Hello,

We are a small maker of arm prostheses and sell through fitting clinics. Our clinics keep asking for a small left hand for women and teenagers who have lost a forearm. Please design a myoelectric prosthetic hand with five driven fingers, on its forearm socket. We expect to sell 200 a year.

The hand should be at most 180 mm from wrist to fingertip and 80 mm across the palm. The forearm should be at most 260 mm long and 90 mm wide. Everything together should stay under 900 g. The socket takes a limb 66 mm across the elbow that reaches 90 mm below it.

Wearers want to make a fist in 1.2 s, hold a card with 15 N between thumb and forefinger, and pick up small things between thumb and two fingers. They also carry 15.6 kg on four curled fingers and push themselves up on the fist with 500 N. An outstretched finger must bear 32 N against its pad and 44 N sideways, the thumb 40 N against its pad. A finger knocked from behind should give way, and a clinic must be able to change one with hand tools.

The hand must couple to the usual 45 mm quick-disconnect wrist and work from two standard skin electrodes of 27 x 18 x 9.5 mm. Our chargers suit 7.4 V lithium packs, and one charge should last a day. It is used dry, from -5 to +45 °C, and must pass ISO 22523.

This is a premium product. Function and looks come before price, but tooling has to pay at our numbers.

We have a machine shop and a fitting bench. Around us are moulders for plastics and rubber, foundries, sheet metal and laser cutters, printing bureaus, laminators, spring makers, platers, painters and an electronics assembler.

Kind regards

## Design

## What the loads ask of a finger

The middle joint is coupled to the knuckle and turns 1.12 times as far. A push on the fingertip therefore works on both joints. With 32 N applied 67 mm from the knuckle and 33 mm from the middle joint, the knuckle must hold 32 × (67 + 1.12 × 33) mm = 3.33 N m. On a crank of 8.3 mm that is a pull of about 400 N.

The carried 15.6 kg is milder: 38 N a finger at 19 mm from the knuckle, or 0.72 N m. Both loads may last for minutes, so they must be held without current.

## Where five motors go

The gearmotor is 10 mm in diameter and 39 mm long. Its place decides the layout.

| Choice | Option | Verdict |
|---|---|---|
| Finger drive | Motor inside the finger | At 180 mm hand length the longest first segment would be about 38 mm. The motor alone is 39 mm. |
| | Motor in the palm, in line with its screw | In a fist the nut reaches 43 mm below the knuckle. Bearing, bush and motor add 49 mm, which makes 92 mm. The little finger has 75 mm, or 84 mm at the size limit. |
| | **Motor beside its screw, spur pair between** | The screw ends 59 mm below the knuckle. Chosen. |
| Thumb swing | Sixth motor | The four bays at 18 mm pitch leave ribs of at most 6.8 mm, too narrow for another 10 mm motor. |
| | **Set by the other hand, held by a detent** | The wearer has a sound hand. Chosen. |

The fifth motor lies inside the thumb and flexes it. The battery goes into the forearm, between wrist and limb.

## A screw that holds without current

Each finger motor drives through a 16:1 gearhead and a 26:24 spur pair onto a 4 mm screw of 0.9 mm lead. The lead angle is 4.8°, below the 5.7° friction angle of greased threads (friction 0.1), so the screw locks itself at rest. Whether it creeps when shaken is to be tested. The thumb's lead of 0.7 mm gives 3.6°.

| Axis | Must hold | Drive, lasting / peak | Structure |
|---|---|---|---|
| Finger | 3.33 N m | 0.48 / 1.7 N m | 400 N on a thrust bearing rated 640 N |
| Thumb flexion | 40 N × (74 + 0.71 × 15) mm = 3.4 N m, as the tip joint is coupled too | 0.52 / 1.85 N m | 400 N on a crank of 8.5 mm, same bearing |
| Thumb swing | wearer's push | by hand | ball pressed with 44 N into a notched cam, about 0.5 N m |
| Wrist | wearer's twist | by hand | bought ratchet |

The motors only move and squeeze; the screws hold. A finger's nut travels 15.3 mm. At 15,200 rpm idle it runs at 15.4 mm/s, which gives 1.0 s for the full 90°.

## A finger that folds before it breaks

The nut pulls the finger through a two-piece clevis. Its knee lies behind the line of pull, so a pull lays it on a heel and a push folds it. The upper pin rides in a slot. Together these let a finger be pushed shut while the nut stands still. A torsion spring on the middle joint opens the finger again.

The clevis eye is also the fuse. At the knee its 1.1 mm blade has 1.1 × 1.67 = 1.84 mm² of bronze. At 340 to 400 MPa it tears at 620 to 740 N, against the working 400 N. That load already puts 217 MPa on the blade, so the bronze must be ordered in a temper that yields well above this.

Each finger stands on a foot in a T-slot, locked by a ball under an M3 set screw. With the finger open, a clinic removes the nut's tapered pin. It then runs the nut in, loosens the set screw and slides the finger out toward the palm.

## A thumb for two grips

The bracket swings 68° between beside the palm and opposite the fingers. An adjustable stop sets whether the thumb meets one finger or two. A rubber gaiter with three folds covers the base. Its sole is bonded to the palm and its cuff to the thumb.

## Pieces at 200 a year

An injection mould for each rigid plastic piece would not pay, so these are printed. Moulds are kept for soft pieces and for the cast finger segments, of which 800 are needed.

| Pieces | Material | Process | What it asks of the shape |
|---|---|---|---|
| Chassis, knuckle plate, drive housings, thumb bracket and frame | 7075-T6 | Milled; all but the knuckle plate anodised | Cutter radii, few set-ups |
| First finger segments | A356 | Investment cast, reamed | Open channel; nylon is too weak beside the drive slot |
| Fingertips, thumb shells, back cover, forearm, inner socket | PA12 | Powder printed | Bronze bushes where pins run |
| Finger and thumb pads | Silicone | Overmoulded | Pierced keels, or a window in the thumb's tip, to hold the rubber |
| Palm cover; gaiter | NBR; chloroprene | Moulded | Parting at the seam; a separate mandrel |
| Finger coupling links | Hard 301 strip | Laser cut, reamed | Flat, 1 mm |
| Drive screws; pivots | 303; hardened 420 | Turned | Threads, key sockets |
| Bushes; clevis halves | Phosphor bronze | Turned; milled | Reamed bores |
| Wrist plate, lamination ring | 6061-T6 | Turned | Round |

Gearmotors, thrust bearings, wrist coupling, slip ring, battery, charging port, electrodes, dowel pins and screws are bought.

## Current through a turning wrist

Five stalled motors draw 5 × 1.25 = 6.3 A. The fuse is 6.3 A and the four-band slip ring 7 A. The electrodes run at the pack's own voltage, which reaches 8.4 V when full, so they are the 5 to 16 V type.

One board under the back cover drives all motors. No wire enters the four long fingers. The thumb's lead is gripped in its shell and at a post of the board, and arches over the swing axis between them, so that movement slackens it.

## Building and opening it

Drives are built first and screwed into the chassis. The fingers go into the knuckle plate, the plate onto the chassis, and the clevises onto their nuts. Thumb, wrist, board and covers follow, with the gaiter last. The palm cover unbuttons for service. Opening the thumb costs a new gaiter.

In the forearm the ring is bonded in first, then battery, port and socket go in. The wrist insert comes out with three screws.

## Check against the brief

| Target | Verdict |
|---|---|
| Hand 180 mm, palm 80 mm | Met: 161 and 71 mm |
| Forearm 260 × 90 mm | Met: 236 mm with the socket's wings, 81 mm across them |
| 900 g | To be tested: budget 433 + 300 = 733 g, though a sum of the pieces suggests nearly 800 g |
| Limb 66 mm, 90 mm deep | To be tested at the fitting: the bore is 66 mm, and 94 mm lie between the shell's end and the socket's floor, but the seat of the elbow and the grip of the foam pads above it depend on the arm |
| Fist in 1.2 s | To be tested: 1.0 s at idle speed |
| Card grip 15 N | To be tested: 1.85 N m / 85 mm = 22 N at peak |
| Thumb against two fingers | To be tested: set with the stop |
| 32, 44 and 40 N; 15.6 kg; 500 N | To be tested: bearings have a factor of about 1.6 at 32 and 40 N; motors stand 0.7 mm clear of the knuckle plate. Still to be worked out: foot and pivots under the 44 N, and the path of the 500 N from the bent fingers into the plate |
| Finger gives way | To be tested: folds to about 75° |
| Finger change with hand tools | To be tested: it takes a 1.5 mm key and pin pliers, which have only 11 mm between neighbouring nuts; the nut is run in by its own motor |
| 45 mm wrist, electrodes, 7.4 V | Met: 45 mm wrist plate on a bought quick-disconnect coupling, seats for electrodes of 27 × 18 × 9.5 mm, 7.4 V pack, with electrodes of the 5 to 16 V type; your chargers are to be tested with the port's own charge controller |
| A day's charge | To be tested: 1.3 Ah |
| -5 to +45 °C, ISO 22523 | To be tested; charging only from 0 °C |
| Cost | Not costed; whether the moulds pay at 200 a year must be worked out from quotes |

Weak spots:

- The hand is not sealed against water.
- The fuse may tear above the thrust bearing's 640 N. After a torn clevis, check that bearing and the fingertip's nylon root. This stays open: before release the bearing must be rated above 740 N, or the blade be cut to under 640 N / 400 MPa = 1.6 mm², if its yield strength allows.
- The carried 15.6 kg exceeds the motors' lasting torque, so it can be held but not worked against for long. The 32 and 40 N exceed even the peak torque and can only be held.
- A grip stays shut when power fails. The wearer then has to swing the thumb aside or uncouple the hand. This hazard is not settled: a release that opens the fingers without power isn't in the model yet, and must be added unless the ISO 22523 risk assessment shows that it can be spared.

design.py (build123d, millimetres) builds the pieces and their assembly, and ends with product, the parts list, where each made piece names the folder of its shop programs. Part 1 of 4:

FILE: design.py
"""Five-motor myoelectric hand, small, left, on its forearm socket."""

import math
from bisect import bisect
from functools import cache
from itertools import accumulate

from build123d import *


# Hand frame: z from the underside of the wrist plate to the fingertips, x toward the little finger, y out of the back.
# Every digit has x along its pivots, z along itself and y out of its back, and closes about +x.
LEAN, WRIST_HEIGHT = 38, 213

# Digits: nut axis x and y, knuckle height, fan, arch, proximal length, distal length
LONG, SHORT = 34, 28
DISTAL_LONG, DISTAL_RING, DISTAL_LITTLE = 43, 39, 32
FINGERS = {
    "index": (-26, -6.1, 84, -3, 6, SHORT, DISTAL_LONG),
    "middle": (-8, -4.1, 86, 0, 2, LONG, DISTAL_LONG),
    "ring": (10, -4.6, 83, 3.5, -2, LONG, DISTAL_RING),
    "little": (28, -7.1, 79.5, 8, -6, SHORT, DISTAL_LITTLE),
}
FINGER_RANGE = [-8, 82]
TIP_LENGTH, MIDDLE_BEND, WAIST = 19, 6, 0.55

# Finger linkage, (y, z) from the knuckle pivot; LINK_TOP from the middle pivot
LINK_FOOT, LINK_TOP = (3.5, 5), (-5, 2.5)
DRIVE_PIN, SLOT_END, DRIVE_PIN_D, SLOT_W, NUT_OFFSET = (-6.8, 8.3), (-4.8, 13), 3, 3.2, 9.6
PIN, TOP_PIN, PIVOT, BUSH, LINK_BUSH = 2, 2.5, 3, 4, (3, 0.2)
TOP_BUSH, CHEEK_BUSH, LINK_ROOM = (3.5, 0.2), 2, 0.25
TIGHT, FREE, BOND = 0.02, 0.03, 0.04  # under and over a pin's size: pressed, running, bonded
KNUCKLE_W, LINK_T, LINK_X, LINK_EYE, LINK_W, LINK_BOW = 4.6, 1, 2.4, 2.2, 2.6, 0.9
FINGER_W, CHANNEL_W, JOINT_W, ROOT_W = 14.4, 8.4, 11.9, 11.4
LUG_FRONT, LUG_FOOT, BACK_WALL, BACK_SLIT, SLIT_WEB = -10.5, 4.4, (4.8, 9), (1.2, 4.4), 1.2
BASE_R, JOINT_R, EAR_SHIFT, ROOT_R, ROOT_FRONT, ROOT_ROOM, FOOT_LUG = 4, 5, 0.6, 4.9, -8.7, 9.6, 2.4
END_PLAY, BUSH_LEAD = 0.3, 0.4
HEAD_D, HEAD_T, PIVOT_THREAD, PIVOT_DRILLED, PIVOT_KEY, KEY_DEPTH = 4.5, 0.6, 4.8, 6, 1.5, 1.3
SPRING_WIRE, SPRING_R, SPRING_PITCH, SPRING_TURNS, SPRING_LEGS, SPRING_PRELOAD = 0.6, 2.6, 0.62, 10, (9, 7), 75
PAD_START, PAD_KEY, PAD_KEY_PITCH, KEEL_W = 8, 1.6, 4.2, 4.4

# Clevis link and spindle nut
CLEVIS_W, CLEVIS_R, EYE_R, CLEVIS_BLADE, CLEVIS_PLAY, CLEVIS_SHOULDER = 4.2, 1.85, 2.45, 1.1, 0.1, 3.2
KNEE, KNEE_HEEL = (0.6, 6.5), 0.8
NUT_D, NUT_PIN, NUT_TOP, NUT_FOOT, FORK_W, FORK_FLOOR, NUT_THREAD, NUT_HOLLOW = 6.95, -5.5, -3.2, -28.6, 3, -8.2, 7, 4.2
NUT_COLLAR, NUT_CHAMFER = (7.5, 2), 0.8
TAPER_START, TAPER_END, TAPER_NOSE, TAPER_CROWN = 2.9, 3.3, 1.7, 0.8
CLEVIS_LENGTH = math.dist((-NUT_OFFSET, NUT_PIN), DRIVE_PIN)

# Knuckle plate and finger mount, z from the knuckle pivot
DECK, LOBE, UNDER = -4.3, -10.5, -12.5
GUIDE_FLOOR, GUIDE_H, GUIDE_W, GUIDE_END, GUIDE_PLAY = -9, 2.5, 8, 3, 0.1  # T-slot
DECK_FRONT, LOBE_R, LOBE_W, NOTCH_Y = 5.8, 5.4, 13, -6.4
BALL, BALL_Z, BALL_POCKET, LOCK_SCREW, LOCK_ANGLE, LOCK_MOUTH = 3, -8.2, (3.1, 2), 3, 35, 11.5
PLATE_SCREW_Y, PLATE_SPOT, PLATE_HOLE, PLATE_RELIEF, PLATE_THREAD = -3, 5.5, 2.9, (3.5, 4.6), 9
PLATE_LEANS = (0, 0, FINGERS["little"][3])  # the third screw leans with the little finger, so that a straight driver passes between the fingers
BALL_SEAT = BALL * math.sqrt(2) - 2 * (BALL_Z - GUIDE_FLOOR)

# Finger drive, z from the knuckle pivot
MODULE, WHEEL_TEETH, PINION_TEETH, GEAR_W, BACKLASH = 0.4, 26, 24, 2.5, 0.04
CENTRES = MODULE * (WHEEL_TEETH + PINION_TEETH) / 2
MOTOR_D, MOTOR_L, GEARHEAD_L, NOSE_D, NOSE_L, NOSE_PITCH, SHAFT_L, SHAFT_FLAT = 10, 39, 12.8, 6, 2.7, 0.5, 6.2, 0.7
SHAFT_SHOULDER, NOSE_PILOT, RING_NUT = 3.4, 1.3, (8, 1.5)
MOTOR_FACE, DRIVE_FOOT, SPINDLE_END, SPINDLE_TIP = -52.2, -55.2, -58.8, -22.1
GEAR_TOP = MOTOR_FACE - SHAFT_SHOULDER
SPINDLE_D, FINGER_LEAD, THUMB_LEAD, THREAD_END, RELIEF, SHOULDER_D, STUB_D = 4, 0.9, 0.7, -43, 1.6, 7.5, 2
BEARING_D, BEARING_W, RACE_T, BEARING_SEAT, BEARING_BORE = 9, 4, 1.2, 3.97, 9.04  # thrust ball bearing F4-9M; both races are a sliding fit
GUIDE_BUSH, GUIDE_FLANGE = (8, 5), (8.9, 1)
WINDOW_Y, BEARING_WINDOW = 2.9, (6, 2)
HOUSING_W, HOUSING_FLAT, TUBE_D, SPIGOT_D, SPIGOT_HOLE, NUT_BORE, COLLAR_BORE, BLOCK_TOP = 11, 4.6, 9.6, 8.4, 8.8, 7, 7.7, -40
HOUSING_SCREW, HOUSING_THREAD = (3.6, -43), 3

# Chassis
WRIST_D, WRIST_T, PILOT_D, PILOT_T, WRIST_BORE, WRIST_PCD, WRIST_SET_Z = 45, 4.5, 36, 3.2, 14, 21, 1.9
WRIST_SCREWS, WRIST_THREAD, SLEEVE_BORE = (30, 150, 270), 6.4, 12.8  # passes a four-way Pico-Lock 2.0 plug
CHASSIS_FACE, RIB_TOP, BOARD_Y, FOOT_TOP, FLOOR_TOP, POST_Y, BAY_W = -14.1, -2, 11.9, 10.5, 66.5, 9, 11.2
BOARD_T, BOARD_W, BOARD_Z, BOARD_HOLE, BOARD_NOTCH, SWITCH_SOCKET_Z = 1, 56, (19, 58), 2.2, (6, 2.2), 47
BOARD_HOLES, POST_R = [(-15.9, 45), (15.3, 45), (-2, 22.5)], 2.3
SOCKETS = {"index": -22.5, "middle": -8.4, "ring": 8.4, "little": 22.5, "thumb": -10, "wrist": 7.8, "reed": -17.6, "vibrator": 18.3, "switch": 0}  # x on the board
COVER_SEAT, COVER_SCREWS = -12, [(0.3, 59), (14.5, 13.4)]
BOARD_THREAD, TAP_ROOM, BAY_FLOOR, BAY_SPOT, CABLE_WAY, REED_DEPTH = 5, 1.2, 1.5, 5.2, 10, 2.2
LEAD_SLOT, LEAD_SLOT_W, LEAD_BORE = ((-12.2, 23.9), (-6.6, 23.9)), 3.2, 2.4  # passes a five-way JST ACH plug
STUDS, STUD_D, STUD_GRIP, STUD_ROOM = [(-16.25, 56), (16.5, 56), (17.5, 18.2), (2.5, 20)], 2.4, 2, 3.6

# Thumb: bracket frame on the swing axis with y outward; thumb frame on the flexion pivot
SWING_AT, SWING_LATERAL, SWING_RANGE, THUMB_RANGE = (-10.5, -22), 15, 68, 32
FLEX_AT, THUMB_LEAN = (10, 26.5), 43
TIP_PIVOT, TIP_PIN = (5, 59), (7, -2.5)
ANCHOR, THUMB_KNEE, THUMB_AXIS, BARREL_Z, BARREL_D, BARREL_WAY, YOKE_RAIL = (-5.5, 0), (3.6, 16), 8.5, -0.6, 6.95, 7, 1.8
BRACKET_W, EAR_W, HUB_Z, LUG_Z, LUG_T, LUG_R = 11, 5.3, (14.6, 31.1), (8, 32.5), 3, 4
SWING_D, SWING_SHOULDER, SWING_THREAD, SWING_DRILLED, SWING_HEAD, WASHER = 4, 6, 4, 5.5, (6.5, 1), (4.3, 9, 0.8)
SWING_SEATS = (LUG_Z[0] - 0.1 + SWING_SHOULDER, LUG_Z[1] + LUG_T + 0.1 - SWING_SHOULDER)
THUMB_BLOCK, THUMB_MOTOR, TONGUE, SHELL_SCREWS = (12.4, 5.2, 4.5), 13.5, (-2.2, 3, 34), (20.5, 26)
THUMB_SCREW_TIP, COLLAR, THUMB_PLAY, SHAFT_ROOM, THUMB_SOCKET, BROACH_PILOT = -7.8, (6.5, 1), 0.2, 0.4, 2.8, 1.7
FLANGE_W, FLANGE_T, FLANGE_SPIGOT, FLANGE_SCREW_X, FLANGE_BOSS, FLANGE_THREAD = 18, 2, (10, 0.7), 7.1, 4, 4.8
THUMB_SEAT, FRAME_TOP = THUMB_MOTOR - NOSE_PILOT - RING_NUT[1] - BEARING_W, THUMB_MOTOR - FLANGE_T
GRIP_AT, GRIP_D, GRIP_L, GRIP_SEAT, LEAD_D, TIE_Y, TIE_BAND = (3.75, 2.3, 29), 2.4, 4, 2.2, 0.6, 5.2, (1.8, 0.8)
CORES, PLUG_PITCH, BUNDLE_D, CHANNEL, CHANNEL_Y = 5, 1.2, 1.6, (1.8, 2), 2.85
TAIL, TAIL_R, SHELL_SEAT = (1.3, -4.9), 1.6, 5.6
THUMB_LINK_T, THUMB_LINK_X, THUMB_GAP, THUMB_W, THUMB_HEAD = 1.2, 5.7, 14.4, 17.8, 6
HEEL_D, HEEL_L, HEEL_ROOT, HEEL_Z, HEEL_ANGLE = 2.5, 12, 1.5, 18.8, 45
STOP_X, STOP_TRAVEL, STOP_SEAT, STOP_BACK = -20.4, 2.4, -10.1, -7.6
DETENT_Z, DETENT_BALL, DETENT_DEPTH, DETENT_SPRING, DETENT_COIL, DETENT_WIRE = 13.6, 5, 1.1, 12.9, 4.9, 0.9
CAM_R, CAM_SQUARE, DETENT_BOSS, MAGNET_Z, MAGNET_SEAT = 7.5, (7, 1.6), (3.7, 3.5), 26.5, (3.1, 2.2)
CAM_Z, DETENT_Y = LUG_Z[0] + LUG_T + WASHER[2], SWING_AT[1] + CAM_R - DETENT_DEPTH + DETENT_BALL / 2

# Skins. A row: z, x0, x1, y0, y1, fullness of the palm side and of the back, widest line, lean of the palm side
SEAM_Y, COVER_WALL, PALM_WALL, SCOOP_Y = 5, 1.5, 1.8, -15.1
SEAM_LIP, SEAM_PLAY, SEAM_TONGUE, SEAM_Z, SKIRT_WALL, SKIRT_Y = 0.8, 0.1, 3, (11, 63), 1.1, -6
PALM = [
    (4, -22.5, 22.5, -22.5, 22.5, 2, 2, 0, 0),
    (9, -24.5, 23.5, -22.3, 22, 2.4, 2, 0.5, 0),
    (17, -30, 27.8, -21.5, 21, 3.3, 2.2, 2, 0),
    (25, -32.5, 30.5, -20.5, 20.5, 4, 2.5, 3, 0.5),
    (37, -33.5, 32.5, -19.3, 20, 5, 2.8, 4, 2),
    (49, -34, 34, -18.2, 19.6, 6, 3.2, 4, 3),
    (61, -34.5, 35.5, -17.4, 18.3, 6, 3.2, 4, 3.5),
    (68, -34.5, 36.5, -16.6, 16, 6, 3.2, 4, 3.5),
    (76, -34.5, 37, -13.5, 14.2, 6, 3.2, 4, 3.5),
]
PALM_TOP, SHUT_OFF = [(-40, 70.8), (-8, 73.2), (40, 66)], 4
SCOOP_FLOOR = [(-45, 34), (-27, 46), (-17, 48.5), (-8, 46.5), (0.5, 40), (6.5, 31), (9.5, 21), (11, 12)]
SCOOP_RIM = [(-45, 42), (-29, 52), (-16.5, 55), (-5, 52), (5, 44), (11.5, 34), (16, 22), (20, 12)]
PALM_RIBS, RIB_PITCH, RIB_W, RIB_Z, RIB_DROP, GROOVE_W, GROOVE_DEPTH = 3, 6.5, 2.8, 67.2, 4.5, 0.5, 0.3
HEEL_RIBS = [((-0.5, 48), (14.2, 32.5), (17, 18)), ((8, 48), (20, 33), (21.6, 18))]
HEEL_GROOVE, PALM_DIMPLE, DIMPLE_D = ((16, 46.5), (22, 38.5), (24.5, 30)), (14.5, 49.8), 3
SIDE_PANEL = [(-13, 46.5, 1.2), (1, 45, 1.2), (-1.5, 21, 1.2)]
SWITCH_AT, SWITCH_SIZE = (-1, 52), (17.5, 26)
THUMB_SHELL = [(16, 9.4, -4, 16.3, 3), (23, 9.6, -4.2, 17, 2.9), (32, 9.8, -4.2, 17.4, 2.8), (44, 9.6, -2.9, 16.3, 3), (55, 9.4, -1.4, 15.5, 3.8), (65, 9.2, -1, 14.5, 4)]
THUMB_TIP = [(-6, 9, -2, 11.6, 6), (-2, 9, -5, 10.8, 6), (4, 8.6, -6.9, 8.5, 3.2), (10, 8, -8, 5.2, 2.5), (17, 6.8, -7.7, 1.7, 2.3), (21, 4.9, -6.3, -0.3, 2.1), (23, 2.6, -4.8, -1.7, 2), (23.6, 0.8, -3.8, -2.8, 2)]
THUMB_WINDOW = [(-15, 7.6, 1), (-5.5, 7.6, 1), (-0.7, 16, 2), (-0.7, 22, 2), (-5.5, 36.8, 1), (-15.2, 36.8, 1.5), (-16.8, 30, 2), (-16, 16, 2)]
SOLE_WINDOW = [(-15.8, 7.6, 1), (7, 7.6, 1.5), (5.5, 24, 10), (-3.5, 39, 8), (-12, 41, 3), (-15.4, 37.4, 1.5), (-17, 30, 2), (-16.8, 16, 2)]
GAITER_WALL, GAITER_EDGE, CUFF, LEDGE = 0.9, -26.4, (22, 29.5), (23.5, 5.7)
LAND_W, LAND_H, BEAD_Z, BEAD_LEAN, BEAD_W, BEAD_DEPTH, BEAD_GRIP = 2.2, 0.3, 23.2, 16, 1.4, 0.8, 0.3
# The middle of the gaiter's wall, on the bracket. A row: outer and inner point, x in front and behind, fullness in front and behind, bow of the front, roundness of the crest
GAITER = [
    ((2, -29, 2), (2, -29, 26), -4, 8, 2.6, 3, 0, 1),  # ball of the thumb
    ((2, -23, 3), (2, -22, 32), -5.8, 9, 2.6, 3, 0, 1),
    ((2, -17, 4), (3, -15, 41), -8, 11, 2.4, 3.2, 0.5, 1),
    ((2, -11, 4.6), (4, -8, 46.4), -10.3, 13, 2.3, 3.5, 1.8, 1),
    ((1, -6, 4.6), (5, -0.5, 50), -12.4, 15, 2.4, 3.5, 3.6, 1),
    ((-1, -1.5, 4.2), (7, 7, 50.2), -14, 15, 2.6, 3.5, 5.2, 1.7),  # three folds
    ((-1, 3, 5.4), (2, 10.2, 42.4), -10, 14, 3, 3.5, 4.7, 1.4),
    ((-1, 8.5, 5), (1, 12.6, 43.4), -13.8, 12.5, 3.1, 3.2, 5.4, 1.9),
    ((0, 12.5, 9.2), (0, 14.8, 42), -9.8, 8.4, 3.1, 3.2, 5, 1.4),
    ((0, 16.6, 9.8), (0, 17, 43.4), -13, 10.4, 3, 3.2, 4.5, 1.8),
    ((0, 22.2, 15.4), (0, 19.3, 44.4), -11.2, 10.4, 3, 3.2, 2.5, 1),
    ((0, 28.8, 21.5), (0, 22, 46.6), -10.5, 10.2, 3, 3, 1, 1),
    ((0, 37.3, 30.7), (0, 25.2, 49.6), -9.8, 9.8, 2.9, 2.9, 0, 1),
    ((0, 44, 37), (0, 28.6, 53), -9.9, 9.9, 2.8, 2.8, 0, 1),
]
FOREARM_WALL, FOREARM_END, FOREARM_X = 2.2, -212, 3
FOREARM = [
    (FOREARM_END, -35, 41, -38, 38), (-188, -35, 41, -38, 38), (-150, -33, 40, -36, 36), (-112, -28.5, 35, -31.5, 31.5),
    (-86, -26.5, 31, -28.5, 28.5), (-57, -25.3, 28, -26.3, 26.3), (-30, -24.4, 25.8, -25, 25), (-1.2, -23.8, 23.8, -23.8, 23.8),
]

# Quick-disconnect wrist for a 45 mm forearm end, and the socket's fittings
COLLAR_D, CAGE_D, COUPLING_L, INSERT_D, INSERT_L, RING_D, RING_TOP = 40, 36, 15.5, 41.5, 18, 44, -1.2
RING_BORE, RING_LIP, RING_GROOVES, RING_GROOVE = INSERT_D + 0.1, (23, 5), (-6.2, -13.2), (0.4, 2)
INSERT_FLOOR, INSERT_PCD, INSERT_SCREWS, INSERT_KEY, KEY_L = -COUPLING_L - 0.5, 29, (90, 210, 330), 270, 6
COAX_D, COAX_PITCH, COAX_PIN, COAX_BODY, LOCK_RING = 10, 0.5, 6, 14, (13.5, 1.6)
SOCKET = [(0, -116), (19.8, -116, 15), (24.6, -166, 60), (33, -194, 30), (33, -212, 5), (38, -218, 2), (38, -235), (36, -235), (36, -239)]  # inner radius, z and blend
SOCKET_WALL, SOCKET_SCREW_Z, SOCKET_SCREW_R, SOCKET_BOSS, BRIM_T, WING_W, THROAT, WING_PAD_W = 2.5, -146, 35.3, 11, 3, 34, 56, 20
ELECTRODE, ELECTRODE_Z, ELECTRODE_PROUD, ELECTRODE_FLAT, ELECTRODE_RIB = (9.5, 18, 27), -149, 1, 4, (1.8, 1.6)
MOUNT_WALL, MOUNT_SEAT, MOUNT_FLANGE, MOUNT_BARB, MOUNT_SQUEEZE = 2, 4.5, 1.3, 0.8, 0.15
BATTERY, BATTERY_X, BATTERY_Z, PORT_Z, PORT_SIZE, PORT_Y = (36, 18.5, 70), 1, -76, -128, (16, 30), 32.5
BANDS, BAND_W, BAND_T, CRADLE_ROOM, CRADLE_LEAD, END_PAD, END_ROOM = (-48, -92), 10, 4, 3.3, 4, (14, 7, 3.6), 2.5

BOTTOM = (Align.CENTER, Align.CENTER, Align.MIN)
TOP = (Align.CENTER, Align.CENTER, Align.MAX)
CUT, KEEP = Mode.SUBTRACT, Mode.INTERSECT


# ---------------------------------------------------------------- frames

def polar(r, angle):
    return r * math.cos(math.radians(angle)), r * math.sin(math.radians(angle))


def point(frame, *p):
    return (frame * Pos(*p)).position


def way(frame, *v):
    return point(frame, *v) - frame.position


def drive_frame(name):
    x, y, z, fan = FINGERS[name][:4]
    return Pos(x, y, z) * Rot(0, fan, 0)


def nut_frame(name):
    return drive_frame(name) * Rot(0, 0, FINGERS[name][4])


def finger_frame(name):
    return nut_frame(name) * Pos(0, NUT_OFFSET, 0)


def joint_frame(name):
    return finger_frame(name) * Pos(0, 0, FINGERS[name][5])


def clevis_frame(name):
    lean = math.degrees(math.atan2(DRIVE_PIN[0] + NUT_OFFSET, DRIVE_PIN[1] - NUT_PIN))
    return nut_frame(name) * Pos(0, 0, NUT_PIN) * Rot(-lean, 0, 0)


def nut_travel(angle):
    """How far a finger's nut rises when the knuckle turns to an angle."""
    pin = point(Rot(angle, 0, 0), 0, *DRIVE_PIN)
    return pin.Z - math.sqrt(CLEVIS_LENGTH**2 - (pin.Y + NUT_OFFSET) ** 2) - NUT_PIN


def drive_screw(name):
    """The head of the screw under a drive; it takes the housing's hole that is nearer the middle of the palm."""
    x, z = HOUSING_SCREW
    return point(drive_frame(name), -math.copysign(x, FINGERS[name][0]), -HOUSING_W / 2 - BAY_FLOOR, z)


def across(at=(0, 0), x=0):
    """Lays a round piece's z along a digit's pivots."""
    return Pos(x, *at) * Rot(0, 90, 0)


HAND = Pos(0, 0, WRIST_HEIGHT) * Rot(0, LEAN, 0)
BRACKET = Pos(*SWING_AT, 0) * Rot(0, 0, 90 + SWING_LATERAL)
FLEX = Pos(0, *FLEX_AT) * Rot(-THUMB_LEAN, 0, 0)
THUMB = BRACKET * FLEX
TIP = THUMB * Pos(0, *TIP_PIVOT)
TIE = Pos(BOARD_HOLES[2][0], TIE_Y, BOARD_HOLES[2][1]) * Rot(-90, 0, 197)
BEAD = Pos(0, 0, BEAD_Z) * Rot(-BEAD_LEAN, 0, 0)
LOCK = Pos(0, 0, BALL_Z) * Rot(-LOCK_ANGLE, 0, 0)
FROM_PALM, FROM_BACK, FROM_BELOW = Rot(90, 0, 0), Rot(-90, 0, 0), Rot(180, 0, 0)


def on_bracket(y, z):
    p = point(FLEX, 0, y, z)
    return p.Y, p.Z


def front(y):
    """The plane at y, seen from the palm: its x and y are the hand's x and z, and it faces -y."""
    return Plane.XZ.offset(-y)


# ---------------------------------------------------------------- features

def bore(at, along, d, depth, tip=False, sink=0):
    """Drills the part being built: flat or with the drill's point, plain or countersunk to a diameter."""
    plane = Plane(origin=at, z_dir=along)
    add(Solid.make_cylinder(d / 2, depth, plane), mode=CUT)
    if tip:
        add(Solid.make_cone(d / 2, 0, 0.3 * d, plane.offset(depth)), mode=CUT)
    if sink:
        add(Solid.make_cone(sink / 2, 0, sink / 2, plane), mode=CUT)


def dimple(at, along, d):
    add(Solid.make_cone(d / 2, 0, d / 2, Plane(origin=at, z_dir=along)), mode=CUT)


def outline(*corners):
    """A face through corners (x, y) or (x, y, radius)."""
    if sum(a[0] * b[1] - a[1] * b[0] for a, b in zip(corners, corners[1:] + corners[:1])) < 0:
        corners = corners[::-1]
    face = Face(Wire.make_polygon([c[:2] for c in corners]))
    for c in corners:
        if len(c) > 2:
            face = face.fillet_2d(c[2], [face.vertices().sort_by_distance((*c[:2], 0))[0]])
    return face


def bar(a, b, width):
    """A round-ended bar between two centres."""
    angle = math.degrees(math.atan2(b[1] - a[1], b[0] - a[0]))
    with BuildSketch() as sketch:
        with Locations(((a[0] + b[0]) / 2, (a[1] + b[1]) / 2)):
            SlotCenterToCenter(math.dist(a, b), width, rotation=angle)
    return sketch.face()


def section(plane, x0, x1, y0, y1, n_palm, n_back, mid, lean, count):
    """The points of a closed outline on the plane; n: 2 an ellipse, 6 nearly square."""
    points = []
    for side, high, n, tilt in ((1, y1 - mid, n_back, 0), (-1, y0 - mid, n_palm, lean)):
        fine = []
        for k in range(401):
            c, s = polar(1, k * 180 / 400)
            rise = abs(s) ** (2 / n) if 0 < k < 400 else 0
            fine.append(Vector((x0 + x1) / 2 + side * ((x1 - x0) / 2 - tilt * rise**2) * math.copysign(abs(c) ** (2 / n), c), mid + high * rise))
        run = [0, *accumulate((b - a).length for a, b in zip(fine, fine[1:]))]
        for k in range(count):
            s = run[-1] * k / count
            i = bisect(run, s) - 1
            points.append(plane.from_local_coords(fine[i] + (fine[i + 1] - fine[i]) * ((s - run[i]) / (run[i + 1] - run[i]))))
    start = count // 2 - 1
    return points[start:] + points[:start]


def hoop(points):
    return Wire([Edge.make_spline(points, periodic=True, parameters=list(range(len(points) + 1)))])


def even(rows, count):
    """Rows at even steps, on curves that pass through the given ones and never overshoot them."""
    steps = [math.hypot(b[0] - a[0], max(abs(v - u) for u, v in zip(a[1:5], b[1:5]))) for a, b in zip(rows, rows[1:])]
    rates = [[(v - u) / h for u, v in zip(a, b)] for a, b, h in zip(rows, rows[1:], steps)]
    slopes = [rates[0], *([2 * p * q / (p + q) if p * q > 0 else 0 for p, q in zip(a, b)] for a, b in zip(rates, rates[1:])), rates[-1]]
    out = []
    for i in range(count):
        s, k = i * sum(steps) / (count - 1), 0
        while k < len(steps) - 1 and s > steps[k]:
            s, k = s - steps[k], k + 1
        t, h = s / steps[k], steps[k]
        out.append([(1 + 2 * t) * (1 - t) ** 2 * a + t * (1 - t) ** 2 * h * p + t * t * (3 - 2 * t) * b + t * t * (t - 1) * h * q for a, b, p, q in zip(rows[k], rows[k + 1], slopes[k], slopes[k + 1])])
    return out


def skin(rows, wall=0.0, count=12, steps=16):
    """A smooth solid along z through rows; with wall, the room inside it."""
    rows, wires = even(rows, steps), []
    for k, r in enumerate(rows):
        a, b = rows[max(k - 1, 0)], rows[min(k + 1, steps - 1)]
        box = [r[i] + wall * math.hypot(1, (b[i] - a[i]) / (b[0] - a[0])) * (1 if i % 2 else -1) for i in range(1, 5)]
        wires.append(hoop(section(Plane.XY.offset(r[0]), *box, *r[5:], count)))
    return Solid.make_loft(wires)


def digit(rows, wall=0.0, steps=16):
    """The skin of a symmetric segment from rows z, half width, y0, y1, fullness."""
    return skin([(z, -half, half, y0, y1, n, n, (y0 + y1) / 2, 0) for z, half, y0, y1, n in rows], wall, steps=steps)


def gear(teeth):
    """Involute teeth of 20 degrees, one of them centred on +x."""
    pitch = MODULE * teeth / 2
    base, tip, root = pitch * math.cos(math.radians(20)), pitch + MODULE, pitch - 1.25 * MODULE
    involute = lambda r: math.degrees(math.tan(math.acos(base / r)) - math.acos(base / r))
    half = lambda r: 90 / teeth - math.degrees(BACKLASH / 2 / pitch) + involute(pitch) - involute(max(r, base))
    edges = []
    for k in range(teeth):
        at = lambda r, side, k=k: polar(r, 360 * k / teeth + side * half(r))
        edges += [
            Edge.make_line(at(root, -1), at(base, -1)),
            Edge.make_three_point_arc(at(base, -1), at(pitch, -1), at(tip, -1)),
            Edge.make_three_point_arc(at(tip, -1), at(tip, 0), at(tip, 1)),
            Edge.make_three_point_arc(at(tip, 1), at(pitch, 1), at(base, 1)),
            Edge.make_line(at(base, 1), at(root, 1)),
            Edge.make_line(at(root, 1), at(root, -1, k + 1)),
        ]
    return Face(Wire(edges))


def flatted(d):
    """The motor shaft's section."""
    with BuildSketch() as sketch:
        Circle(d / 2)
        with Locations((SHAFT_FLAT + (d - PIN) / 2 + 1, 0)):
            Rectangle(2, 4, mode=CUT)
    return sketch.face()


def key_socket():
    with BuildSketch() as sketch:
        RegularPolygon((PIVOT_KEY + BOND) / 2, 6, major_radius=False)
    return sketch.face()


# ---------------------------------------------------------------- fingers

def make_knuckle_block():
    mouth = point(LOCK, 0, 0, LOCK_MOUTH + 0.5)
    back, lug = point(LOCK, 0, 2.4, LOCK_MOUTH), Vector(LINK_FOOT) + (FOOT_LUG, FOOT_LUG)
    floor = GUIDE_FLOOR + GUIDE_PLAY
    with BuildPart() as block:
        with BuildSketch(Plane.YZ):
            add(outline((-3.4, floor), (back.Y, floor), (back.Y, back.Z), (lug.X, back.Z + (back.Y - lug.X) * math.tan(math.radians(LOCK_ANGLE))), (lug.X, lug.Y, 2.2), (2.2, lug.Y, 2.2), (-3.4, 1.6, 3.4)))
        extrude(amount=KNUCKLE_W / 2, both=True)
        with BuildSketch():  # rounded back
            add(outline((-KNUCKLE_W / 2, -5), (KNUCKLE_W / 2, -5), (KNUCKLE_W / 2, back.Y, 1.4), (-KNUCKLE_W / 2, back.Y, 1.4)))
        extrude(amount=10, both=True, mode=KEEP)
        with BuildSketch(Plane.XY.offset(floor)):  # foot for the T-slot
            add(bar((0, -8), (0, GUIDE_END + GUIDE_PLAY), GUIDE_W - 2 * GUIDE_PLAY))
            add(outline((-5, -3.4), (5, -3.4), (5, 9), (-5, 9)), mode=KEEP)
        extrude(amount=GUIDE_H - GUIDE_PLAY)
        bore((KNUCKLE_W / 2, 0, 0), (-1, 0, 0), BUSH, KNUCKLE_W, sink=BUSH + 0.6)
        bore((KNUCKLE_W / 2, *LINK_FOOT), (-1, 0, 0), LINK_BUSH[0], KNUCKLE_W)
        bore(mouth, way(LOCK, 0, 0, -1), LOCK_SCREW, 14)
        bore(point(LOCK, 0, 0, -3), way(LOCK, 0, 0, 1), BALL_POCKET[0], 3 + BALL_POCKET[1], tip=True)  # the ball goes in from below, and lies back in here while the foot slides in
    return block.part


def proximal_blank(length):
    waist = WAIST * length
    rows = [(-5, 7.4, -11.8, 8.5, 6), (3, 7.4, -11.4, 7.8, 5.5), (10, 6.9, -11, 7.4, 5.5), (waist, 6.3, -9, 6.8, 5), (length - 8, 7.15, -7.6, 6.1, 5), (length, 7.4, -7.5, 7, 5), (length + 6, 7.3, -7.5, 7, 5)]
    with BuildPart() as blank:
        add(digit(rows))
        with BuildSketch(Plane.YZ):  # side outline: knuckle boss, notch that clears the deck, drive lug, waist; the slot lets the finger be pushed shut
            add(outline((-BASE_R, 0), (BASE_R, 0), (8, 7, 6), (8, length - 9), (EAR_SHIFT + JOINT_R, length), (EAR_SHIFT - JOINT_R, length), (-4.8, length - 6), (-6, length - 8.6), (-6, 17, 6), (LUG_FRONT, 10.8, 5), (LUG_FRONT, LUG_FOOT, 3), (-BASE_R, LUG_FOOT, 0.8)))
            Circle(BASE_R)
            with Locations((EAR_SHIFT, length)):
                Circle(JOINT_R)
            add(bar(DRIVE_PIN, SLOT_END, SLOT_W), mode=CUT)
        extrude(amount=FINGER_W / 2, both=True, mode=KEEP)
    return blank.part


def channel_waist(length):
    """The channel is narrowest between the bridge's foot and the spring's seat, and opens from there toward both ends."""
    return (-4, WAIST * length - 0.5), (SPRING_R + SPRING_WIRE / 2, length - 11)


def proximal_channel(length, past=12):
    (bridge, seat), end = channel_waist(length), length + past
    with BuildPart() as channel:
        with BuildSketch(Plane.YZ):  # closed by the back wall and a bridge on the palm side
            add(outline((-12, -past), (10, -past), (10, BACK_WALL[1]), BACK_WALL, (BACK_WALL[0], seat[1] - 2), seat, (seat[0], end), (-12, end), (-12, bridge[1] + 4.5), (bridge[0] - 0.6, bridge[1] + 4.5), bridge, (-12, bridge[1])))
        extrude(amount=CHANNEL_W / 2, both=True)
        with BuildSketch(front(BACK_WALL[0] + SLIT_WEB)):  # slits beside the tongue in the back; a web under them ties the cheeks to it
            with GridLocations(CHANNEL_W - BACK_SLIT[0], 0, 2, 1):
                add(bar((0, BACK_WALL[1]), (0, BACK_WALL[1] + BACK_SLIT[1]), BACK_SLIT[0]))
        extrude(amount=-4)
        with BuildSketch(Plane.YZ):  # room for the distal root
            add(outline((10, length - 5.2), (3.6, length - 5.2), (0.6, length - ROOT_ROOM, 3), (-12, length - ROOT_ROOM), (-12, end), (10, end)))
        extrude(amount=JOINT_W / 2, both=True)
    return channel.part


def proximal(length):
    """Cast in aluminium, which yields at 185 MPa: in a fist the strap beside the slot carries 54 MPa at the rated load, and 147 when the fuse tears."""
    with BuildPart() as segment:
        add(proximal_blank(length))
        add(proximal_channel(length), mode=CUT)
        for z in (0, length):
            bore((FINGER_W / 2, 0, z), (-1, 0, 0), PIVOT, FINGER_W)
    return segment.part


def make_long_proximal():
    return proximal(LONG)


def make_short_proximal():
    return proximal(SHORT)


def crease(length):
    """Where the rigid fingertip bend lies, (y, z) from the middle pivot."""
    z = length - TIP_LENGTH
    return -z * math.tan(math.radians(MIDDLE_BEND)), z


@cache
def distal_skin(length):
    y, z = crease(length)
    waist = [((PAD_START + z) / 2, 5, -6.3, 4, 2.8)] if z > 18 else []
    tip = [(-1.8, 5.4, -4.6, 5.5, 2.7), (0.6, 5.2, -3.7, 5.3, 2.1), (4.5, 4.9, -7.4, 3.1, 2.4), (12, 4.7, -10.7, -1, 2.4), (15, 4.2, -10.8, -2.5, 2.3), (16.7, 2.8, -9.6, -4.2, 2.1), (17.3, 0.8, -7.8, -6.2, 2)]
    with BuildPart() as whole:
        add(digit([(-6, 6.1, -10.4, 6.6, 6), (3, 6, -10, 5.9, 6), (PAD_START, 5.5, -7, 4.9, 3.2), *waist, *((z + dz, half, y + y0, y + y1, n) for dz, half, y0, y1, n in tip)], steps=36))
        with BuildSketch(Plane.YZ):  # flat at the pad's foot, and the crease
            add(outline((-12, 4.5), (-5.1, PAD_START - 1.2), (-6.5, (PAD_START + z) / 2), (-12, (PAD_START + z) / 2)))
            add(outline((y - 3.1, z + 0.4), (y - 8, z - 1.6), (y - 8, z + 2.4)))
        extrude(amount=8, both=True, mode=CUT)
    return whole.part


def pad_zone(length):
    """What is rubber on a distal segment: the palm side and the tip, keyed all along through two pierced keels."""
    y, z = crease(length)
    keys = [(-2.4, PAD_START + 2.6 + k * PAD_KEY_PITCH) for k in range(int((z - PAD_START) / PAD_KEY_PITCH))]
    with BuildPart() as zone:
        with BuildSketch(Plane.YZ):
            add(outline((-20, PAD_START), (-2, PAD_START, 1), (y + 1.2, z - 1, 1.5), (y - 2, z + 2, 2), (y - 4.4, z + 13.5, 1.5), (y - 7, z + 20), (-20, z + 20)))
        extrude(amount=8, both=True)
        with BuildSketch(Plane.YZ):  # keels
            add(bar((y - 3.2, z + 6), (y - 5.2, z + 11), 5))
            add(bar((keys[0][0], PAD_START - 1), keys[-1], PAD_KEY + 2))
            with Locations(*keys, (y - 3.9, z + 6.4), (y - 5.6, z + 10.8)):
                Circle(PAD_KEY / 2, mode=CUT)
        extrude(amount=KEEL_W / 2, both=True, mode=CUT)
    return zone.part


def distal(length):
    room = SPRING_R + SPRING_WIRE
    with BuildPart() as segment:
        add(distal_skin(length))
        add(pad_zone(length), mode=CUT)
        with BuildSketch(Plane.YZ):  # root: pivot boss and link boss
            add(outline((ROOT_R, 0), (6.5, 6), (6.5, 50), (-20, 50), (-20, 7), (ROOT_FRONT, 7), (ROOT_FRONT, 0.4, 3.6), polar(ROOT_R, 232)))
            Circle(ROOT_R)
        extrude(amount=8, both=True, mode=KEEP)
        with Locations(*[(side * (ROOT_W / 2 + 2), 0, JOINT_R + 1.2) for side in (1, -1)]):
            Box(4, 24, 14, align=TOP, mode=CUT)
        with BuildSketch(Plane.YZ):  # room for the spring
            add(outline((9, 1), (room, 1), (room, room), (0, room), (-2.8, -1), (-9, -1.2), (-9, -6), (9, -6)))
            Circle(room)
        extrude(amount=LINK_X + LINK_T + LINK_ROOM, both=True, mode=CUT)
        for side in (1, -1):  # slots for the coupling links
            with BuildSketch(Plane.YZ.offset(side * (LINK_X + LINK_T / 2))):
                add(outline((-1, 3.4), (-3, 5.2), (-9, 5.2), (-9, -6), (1.2, -6), (-1, -1.5)))
            extrude(amount=LINK_T / 2 + LINK_ROOM, both=True, mode=CUT)
        bore((ROOT_W / 2, 0, 0), (-1, 0, 0), BUSH - TIGHT, ROOT_W, sink=BUSH + 0.6)
        bore((ROOT_W / 2, *LINK_TOP), (-1, 0, 0), TOP_BUSH[0] - TIGHT, ROOT_W, sink=TOP_BUSH[0] + 0.4)
        bore((SPRING_TURNS * SPRING_PITCH / 2, SPRING_R - 0.3, 3), (0, 0, 1), SPRING_WIRE + 0.6, SPRING_LEGS[1] - 2.5)
    return segment.part


def finger_pad(length):
    with BuildPart() as pad:
        add(distal_skin(length))
        add(pad_zone(length), mode=KEEP)
    return pad.part


def make_long_distal():
    return distal(DISTAL_LONG)


def make_ring_distal():
    return distal(DISTAL_RING)


def make_little_distal():
    return distal(DISTAL_LITTLE)


def make_long_pad():
    return finger_pad(DISTAL_LONG)


def make_ring_pad():
    return finger_pad(DISTAL_RING)


def make_little_pad():
    return finger_pad(DISTAL_LITTLE)


def flat_link(foot, knee, top, width, thickness, top_pin=PIN):
    with BuildPart() as link:
        with BuildSketch(Plane.YZ):
            add([bar(foot, knee, width), bar(knee, top, width)])
            with Locations(foot, top):
                Circle(LINK_EYE)
        extrude(amount=thickness)
        for eye, pin in ((foot, PIN), (top, top_pin)):
            bore((0, *eye), (1, 0, 0), pin - TIGHT, thickness)
    return link.part


def coupling_link(length):
    """Hard strip, which yields at 960 MPa: in a fist it carries 180 MPa at the rated load, and 480 when the fuse tears."""
    top = Vector(LINK_TOP[0], length + LINK_TOP[1])
    knee = top + (Vector(LINK_FOOT) - top).normalized() * 4.5 - Vector(LINK_BOW, 0)
    return flat_link(LINK_FOOT, (knee.X, knee.Y), (top.X, top.Y), LINK_W, LINK_T, TOP_PIN)


def make_long_link():
    return coupling_link(LONG)


def make_short_link():
    return coupling_link(SHORT)


def make_return_spring():
    """Wound about z; both legs leave the coil at +y. It gives 10 N mm when the finger is straight, twice what the finger's weight asks, and 22 N mm, at 1100 MPa, in a fist."""
    height = SPRING_TURNS * SPRING_PITCH
    with BuildPart() as spring:
        with BuildLine() as path:
            Line((SPRING_LEGS[0], SPRING_R, 0), (0, SPRING_R, 0))
            for turn in range(SPRING_TURNS):
                add(Pos(0, 0, turn * SPRING_PITCH) * Rot(0, 0, 90) * Edge.make_helix(SPRING_PITCH, SPRING_PITCH, SPRING_R))
            Line((0, SPRING_R, height), (-SPRING_LEGS[1], SPRING_R, height))
        with BuildSketch(Plane.YZ.offset(SPRING_LEGS[0])):
            with Locations((SPRING_R, 0)):
                Circle(SPRING_WIRE / 2)
        sweep(path=path.wire())
    return spring.part


def bush(length, hole=PIVOT, d=BUSH, lead=BUSH_LEAD):
    with BuildPart() as sleeve:
        Cylinder((d + TIGHT) / 2, length)
        chamfer(sleeve.edges().filter_by(GeomType.CIRCLE), 0.2)
        for side in (1, -1):
            bore((0, 0, side * length / 2), (0, 0, -side), hole, length, sink=hole + lead)
    return sleeve.part


def make_knuckle_bush():
    return bush(CHANNEL_W - END_PLAY)


def make_joint_bush():
    return bush(JOINT_W - END_PLAY)


def make_link_bush():
    return bush(KNUCKLE_W, PIN + FREE, *LINK_BUSH)


def make_lug_bush():
    """The links' top pin runs in three bushes in line: this one between the links, and one in each cheek of the distal segment."""
    return bush(2 * (LINK_X - LINK_ROOM), TOP_PIN + FREE, *TOP_BUSH)


def make_cheek_bush():
    return bush(CHEEK_BUSH, TOP_PIN + FREE, *TOP_BUSH)


def pivot(length, head):
    """A pin with a socket head, tapped M2 for the screw that forms its other head."""
    with BuildPart() as pin:
        Cylinder((PIVOT - FREE) / 2, length, align=BOTTOM)
        chamfer(pin.edges().sort_by(Axis.Z)[-1], 0.3)
        Cylinder(head / 2, HEAD_T, align=TOP)
        bore((0, 0, length), (0, 0, -1), 2, PIVOT_THREAD)
        bore((0, 0, length), (0, 0, -1), 1.6, PIVOT_DRILLED, tip=True)
        with BuildSketch(Plane.XY.offset(-HEAD_T)):
            add(key_socket())
        extrude(amount=KEY_DEPTH, mode=CUT)
        bore((0, 0, -HEAD_T), (0, 0, 1), PIVOT_KEY, KEY_DEPTH + 0.6, tip=True)
    return pin.part


def make_finger_pivot():
    return pivot(FINGER_W, HEAD_D)


def gullet(side):
    """The floor of the clevis fork's slot (-1) or the shoulder of the eye's blade (1): square at the back, sloped away where the knee folds."""
    y, z = KNEE[0] + KNEE_HEEL, KNEE[1] + (EYE_R + CLEVIS_PLAY if side > 0 else -CLEVIS_R)
    return [(y + 4, z), (y, z), (y - 6, z + 6 * side)]


def make_clevis_fork():
    """The knee lies behind the line of pull: a pull lays the eye's heel on the slot's floor, a push folds the link."""
    r = CLEVIS_R
    with BuildPart() as link:
        with BuildSketch(Plane.YZ):
            add(outline((-r, -r, r), (KNEE[0] + r, -r, 2.4), (KNEE[0] + r, KNEE[1] + 2.2, r), (-r, KNEE[1] + 2.2, 2.4)))
        extrude(amount=CLEVIS_W / 2, both=True)
        with Locations(*[(side * (FORK_W / 2 - CLEVIS_PLAY + 1), 0, CLEVIS_SHOULDER) for side in (1, -1)]):  # tongue for the nut's fork
            Box(2, 6, 6, align=TOP, mode=CUT)
        with BuildSketch(Plane.YZ):
            add(outline(*gullet(-1), (-5, CLEVIS_LENGTH), (5, CLEVIS_LENGTH)))
        extrude(amount=(CLEVIS_BLADE + CLEVIS_PLAY) / 2, both=True, mode=CUT)
        bore((3, 0, 0), (-1, 0, 0), PIN + FREE, 6)
        bore((3, *KNEE), (-1, 0, 0), PIN - TIGHT, 6)
    return link.part


def make_clevis_eye():
    """Its blade is the finger's fuse: it tears at the knee under a pull of 620 to 740 N. The rated load pulls 400 N."""
    (y, z), top = KNEE, (0, CLEVIS_LENGTH)
    with BuildPart() as link:
        with BuildSketch(Plane.YZ):
            add(outline((y + CLEVIS_R, z - CLEVIS_R), (EYE_R, CLEVIS_LENGTH), (-EYE_R, CLEVIS_LENGTH), (-EYE_R, CLEVIS_LENGTH - 3.5, 3), tuple(Vector(KNEE) + polar(CLEVIS_R, 196))[:2], (y, z - CLEVIS_R)))
            for at, r in ((KNEE, CLEVIS_R), (top, EYE_R)):
                with Locations(at):
                    Circle(r)
        extrude(amount=FORK_W / 2 - CLEVIS_PLAY, both=True)
        for side in (1, -1):
            with BuildSketch(Plane.YZ.offset(side * CLEVIS_BLADE / 2)):
                add(outline(*gullet(1), (-5, 0), (5, 0)))
            extrude(amount=2 * side, mode=CUT)
        bore((3, *KNEE), (-1, 0, 0), PIN + FREE, 6)
        bore((3, *top), (-1, 0, 0), DRIVE_PIN_D - TIGHT, 6)
    return link.part


def make_taper_pin():
    """Both ends are crowned, so that it lies within the nut's round even when it is pressed flush."""
    crown = TAPER_CROWN / 2
    with BuildPart() as pin:  # only the nose is tapered, for a parallel reamer
        with BuildSketch(Plane.XZ):
            add(outline((0, -TAPER_END), (crown, -TAPER_END), (PIN / 2, 0.2 - TAPER_END), (PIN / 2, TAPER_START), (TAPER_NOSE / 2, TAPER_END - 0.12), (crown, TAPER_END), (0, TAPER_END)))
        revolve(axis=Axis.Z)
    return pin.part


# ---------------------------------------------------------------- finger drives

def make_spindle_nut():
    with BuildPart() as nut:
        with Locations((0, 0, NUT_FOOT)):
            Cylinder(NUT_D / 2, NUT_TOP - NUT_FOOT, align=BOTTOM)
            Cylinder(NUT_COLLAR[0] / 2, NUT_COLLAR[1], align=BOTTOM)  # meets the housing's shoulder when the finger is fully open
        chamfer(nut.edges().sort_by(Axis.Z)[-1], NUT_CHAMFER)
        bore((0, 0, NUT_FOOT), (0, 0, 1), SPINDLE_D, 20)
        bore((0, 0, NUT_TOP), (0, 0, -1), NUT_HOLLOW, NUT_TOP - NUT_FOOT - NUT_THREAD)
        with Locations((0, 0, FORK_FLOOR)):
            Box(FORK_W, 8, 8, align=BOTTOM, mode=CUT)
        bore((4, 0, NUT_PIN), (-1, 0, 0), PIN - TIGHT, 8)
    return nut.part


def make_finger_spindle():
    """Lead screw, journal and pinion in one."""
    r = SPINDLE_D / 2
    with BuildPart() as spindle:
        with BuildSketch(Plane.XZ):
            add(outline((0, SPINDLE_TIP), (r - 0.5, SPINDLE_TIP), (r, SPINDLE_TIP - 0.5), (r, THREAD_END), (r - 0.5, THREAD_END), (r - 0.5, THREAD_END - RELIEF), (BEARING_SEAT / 2, THREAD_END - RELIEF), (BEARING_SEAT / 2, DRIVE_FOOT), (SHOULDER_D / 2, DRIVE_FOOT), (SHOULDER_D / 2, GEAR_TOP - 1), (STUB_D / 2, GEAR_TOP - 1), (STUB_D / 2, SPINDLE_END), (0, SPINDLE_END)))
        revolve(axis=Axis.Z)
        with BuildSketch(Plane.XY.offset(GEAR_TOP)):
            add(gear(PINION_TEETH))
        extrude(amount=-GEAR_W)
    return spindle.part


def make_spindle_bush():
    """Guides the spindle, and its flange backs the thrust bearing."""
    (d, length), (flange, t) = GUIDE_BUSH, GUIDE_FLANGE
    with BuildPart() as sleeve:
        Cylinder((d + TIGHT) / 2, t + length, align=BOTTOM)
        chamfer(sleeve.edges().sort_by(Axis.Z)[-1], 0.3)
        Cylinder(flange / 2, t, align=BOTTOM)
        bore((0, 0, 0), (0, 0, 1), SPINDLE_D + FREE, t + length, sink=SPINDLE_D + 0.6)
    return sleeve.part


def make_motor_wheel():
    with BuildPart() as wheel:
        with BuildSketch():
            add(gear(WHEEL_TEETH))
            add(flatted(PIN + BOND), mode=CUT)
        extrude(amount=-GEAR_W)
    return wheel.part


def nut_stop():
    return round(NUT_FOOT + NUT_COLLAR[1] + nut_travel(FINGER_RANGE[0]), 2)

def make_drive_housing():
    half, seat = HOUSING_W / 2, BEARING_W + GUIDE_FLANGE[1]
    spindle, motor, up = (0, 0, DRIVE_FOOT), (0, CENTRES, DRIVE_FOOT), (0, 0, 1)
    with BuildPart() as housing:
        with BuildSketch(Plane.XY.offset(DRIVE_FOOT)):  # motor shelf
            add(outline((-half, -half, 1), (half, -half, 1), (half, CENTRES + 5.2, 5), (-half, CENTRES + 5.2, 5)))
        extrude(amount=MOTOR_FACE - DRIVE_FOOT)
        with BuildSketch(Plane.XY.offset(MOTOR_FACE)):  # bearing block
            add(outline((-half, -half, 1), (half, -half, 1), (half, HOUSING_FLAT, 2), (-half, HOUSING_FLAT, 2)))
        extrude(amount=BLOCK_TOP - MOTOR_FACE)
        with Locations((0, 0, BLOCK_TOP)):
            Cylinder(TUBE_D / 2, UNDER - BLOCK_TOP, align=BOTTOM)
            Cylinder(SPIGOT_D / 2, LOBE - BLOCK_TOP, align=BOTTOM)
        with Locations((0, HOUSING_FLAT + 1, BLOCK_TOP)):  # flat toward the motor
            Box(8, 2, 30, align=BOTTOM, mode=CUT)
        bore(spindle, up, NUT_BORE, LOBE - DRIVE_FOOT)
        bore(spindle, up, COLLAR_BORE, nut_stop() - DRIVE_FOOT)
        bore(spindle, up, GUIDE_BUSH[0], seat + GUIDE_BUSH[1] + 0.3)
        bore(spindle, up, BEARING_BORE, seat)
        bore((0, WINDOW_Y, MOTOR_FACE), up, *BEARING_WINDOW)  # opens the wall where bearing and motor nearly meet
        bore(motor, up, NOSE_D + FREE, MOTOR_FACE - DRIVE_FOOT)
        bore(motor, up, RING_NUT[0] + 0.4, MOTOR_FACE - NOSE_PILOT - DRIVE_FOOT)
        for side in (1, -1):
            bore((side * HOUSING_SCREW[0], -half, HOUSING_SCREW[1]), (0, 1, 0), 2, HOUSING_THREAD)
            bore((side * HOUSING_SCREW[0], -half, HOUSING_SCREW[1]), (0, 1, 0), 1.6, HOUSING_THREAD + TAP_ROOM, tip=True)
    return housing.part


def make_gearmotor():
    """Gearhead, coreless motor and Hall counter; the face at z = 0, the nose with its pilot and thread below it."""
    with BuildPart() as motor:
        Cylinder(MOTOR_D / 2, MOTOR_L, align=BOTTOM)
        chamfer(motor.edges().filter_by(GeomType.CIRCLE), 0.3)
        for z in (GEARHEAD_L, MOTOR_L - 2.4):
            with BuildSketch(Plane.XY.offset(z)):
                Circle(MOTOR_D)
                Circle(MOTOR_D / 2 - 0.2, mode=CUT)
            extrude(amount=0.3, mode=CUT)
        Cylinder(NOSE_D / 2, NOSE_L, align=TOP)
        bore((0, 0, -NOSE_L), (0, 0, 1), PIN + 0.04, NOSE_L + 4)
    return motor.part


def make_gearmotor_shaft():
    with BuildPart() as shaft:
        with Locations((0, 0, -SHAFT_SHOULDER)):
            Cylinder(PIN / 2, SHAFT_SHOULDER + 3.95, align=BOTTOM)
        with BuildSketch():
            add(flatted(PIN))
        extrude(amount=-SHAFT_L)
    return shaft.part


# ---------------------------------------------------------------- palm

def level(z, low=5, high=5, radius=3.2):
    """The line (x, z) that follows all four fingers at z from their pivots: a flat at each, ramps between them."""
    heights, line = [f[2] for f in FINGERS.values()], []
    for k, name in enumerate(FINGERS):
        for side in (-1, 1):
            outer = not 0 <= k + side < 4
            p = point(drive_frame(name), side * (16 if outer else low if heights[k + side] > heights[k] else high), 0, z)
            line.append((p.X, p.Z) if outer else (p.X, p.Z, radius))
    return line


def above(line):
    return outline(*line, (line[-1][0], 100), (line[0][0], 100))


def plate_screws():
    """The seats of the three screws between the lobes, with z along the driver."""
    line = level(LOBE)
    return [Pos((a[0] + b[0]) / 2 - 0.25 * (a[1] > b[1]), PLATE_SCREW_Y, (a[1] + b[1]) / 2) * Rot(0, lean, 0) for a, b, lean in zip(line[1:-1:2], line[2::2], PLATE_LEANS)]


def lobes(grow=0.0, lean=0):
    """The palm-side edge of the knuckle plate, from the index finger to the little finger."""
    edge, slope = [], math.tan(math.radians(lean))
    for k, name in enumerate(FINGERS):
        p = point(drive_frame(name), 0, 0, LOBE - 1)
        half, r = (LOBE_R + grow, 4.6) if k in (0, 3) else (LOBE_W / 2 + grow, 1.4)
        y = p.Y - LOBE_R - grow
        start, end = ((NOTCH_Y if inner else p.Y + DECK_FRONT) - grow for inner in (k > 0, k < 3))
        edge += [(p.X - half - slope * (start - y), start, 1.6), (p.X - half, y, r if k < 3 else 3.3)]
        edge += [(p.X + half, y, r if k else 3.3), (p.X + half + slope * (end - y), end, 1.6)]
    return edge


def make_knuckle_plate():
    edge, screws = lobes(), plate_screws()
    with BuildPart() as plate:
        with BuildSketch(Plane.XY.offset(60)):
            add(outline((-34.5, edge[0][1], 2), *edge, (36.5, edge[-1][1], 2), (36.5, 11, 5), (14, 15.2, 60), (-13, 15.2, 60), (-34.5, 12, 5)))
        extrude(amount=30)
        with BuildSketch(front(20)):
            add(above(level(UNDER)))
            add(above(level(DECK, 8.6, 4.6)), mode=CUT)
        extrude(amount=40, mode=KEEP)
        borders = [-50, *(seat.position.X for seat in screws), 50]
        for k, finger in enumerate(FINGERS.values()):  # the step down to the lobes
            with BuildSketch(front(finger[1] + DECK_FRONT)):
                add(above(level(LOBE, 4.8, 9.2)))
                add(outline((borders[k], 50), (borders[k + 1], 50), (borders[k + 1], 99), (borders[k], 99)), mode=KEEP)
            extrude(amount=20, mode=CUT)
        for name in FINGERS:
            frame = finger_frame(name)
            with Locations(frame * Pos(0, 4, GUIDE_FLOOR)):
                Box(KNUCKLE_W + GUIDE_PLAY, 20, 8, align=BOTTOM, mode=CUT)
            with BuildSketch(Plane(frame).offset(GUIDE_FLOOR)):
                add(bar((0, -20), (0, GUIDE_END), GUIDE_W))
            extrude(amount=GUIDE_H, mode=CUT)
            down = way(frame, 0, 0, -1)
            dimple(point(frame, 0, 0, GUIDE_FLOOR), down, BALL_SEAT)
            bore(point(frame, 0, -NUT_OFFSET, LOBE + 1), down, SPIGOT_HOLE, 4)
        for seat in screws:
            bore(seat.position, way(seat, 0, 0, 1), PLATE_SPOT, 15)
            bore(seat.position, way(seat, 0, 0, -1), PLATE_HOLE, 6)
    return plate.part
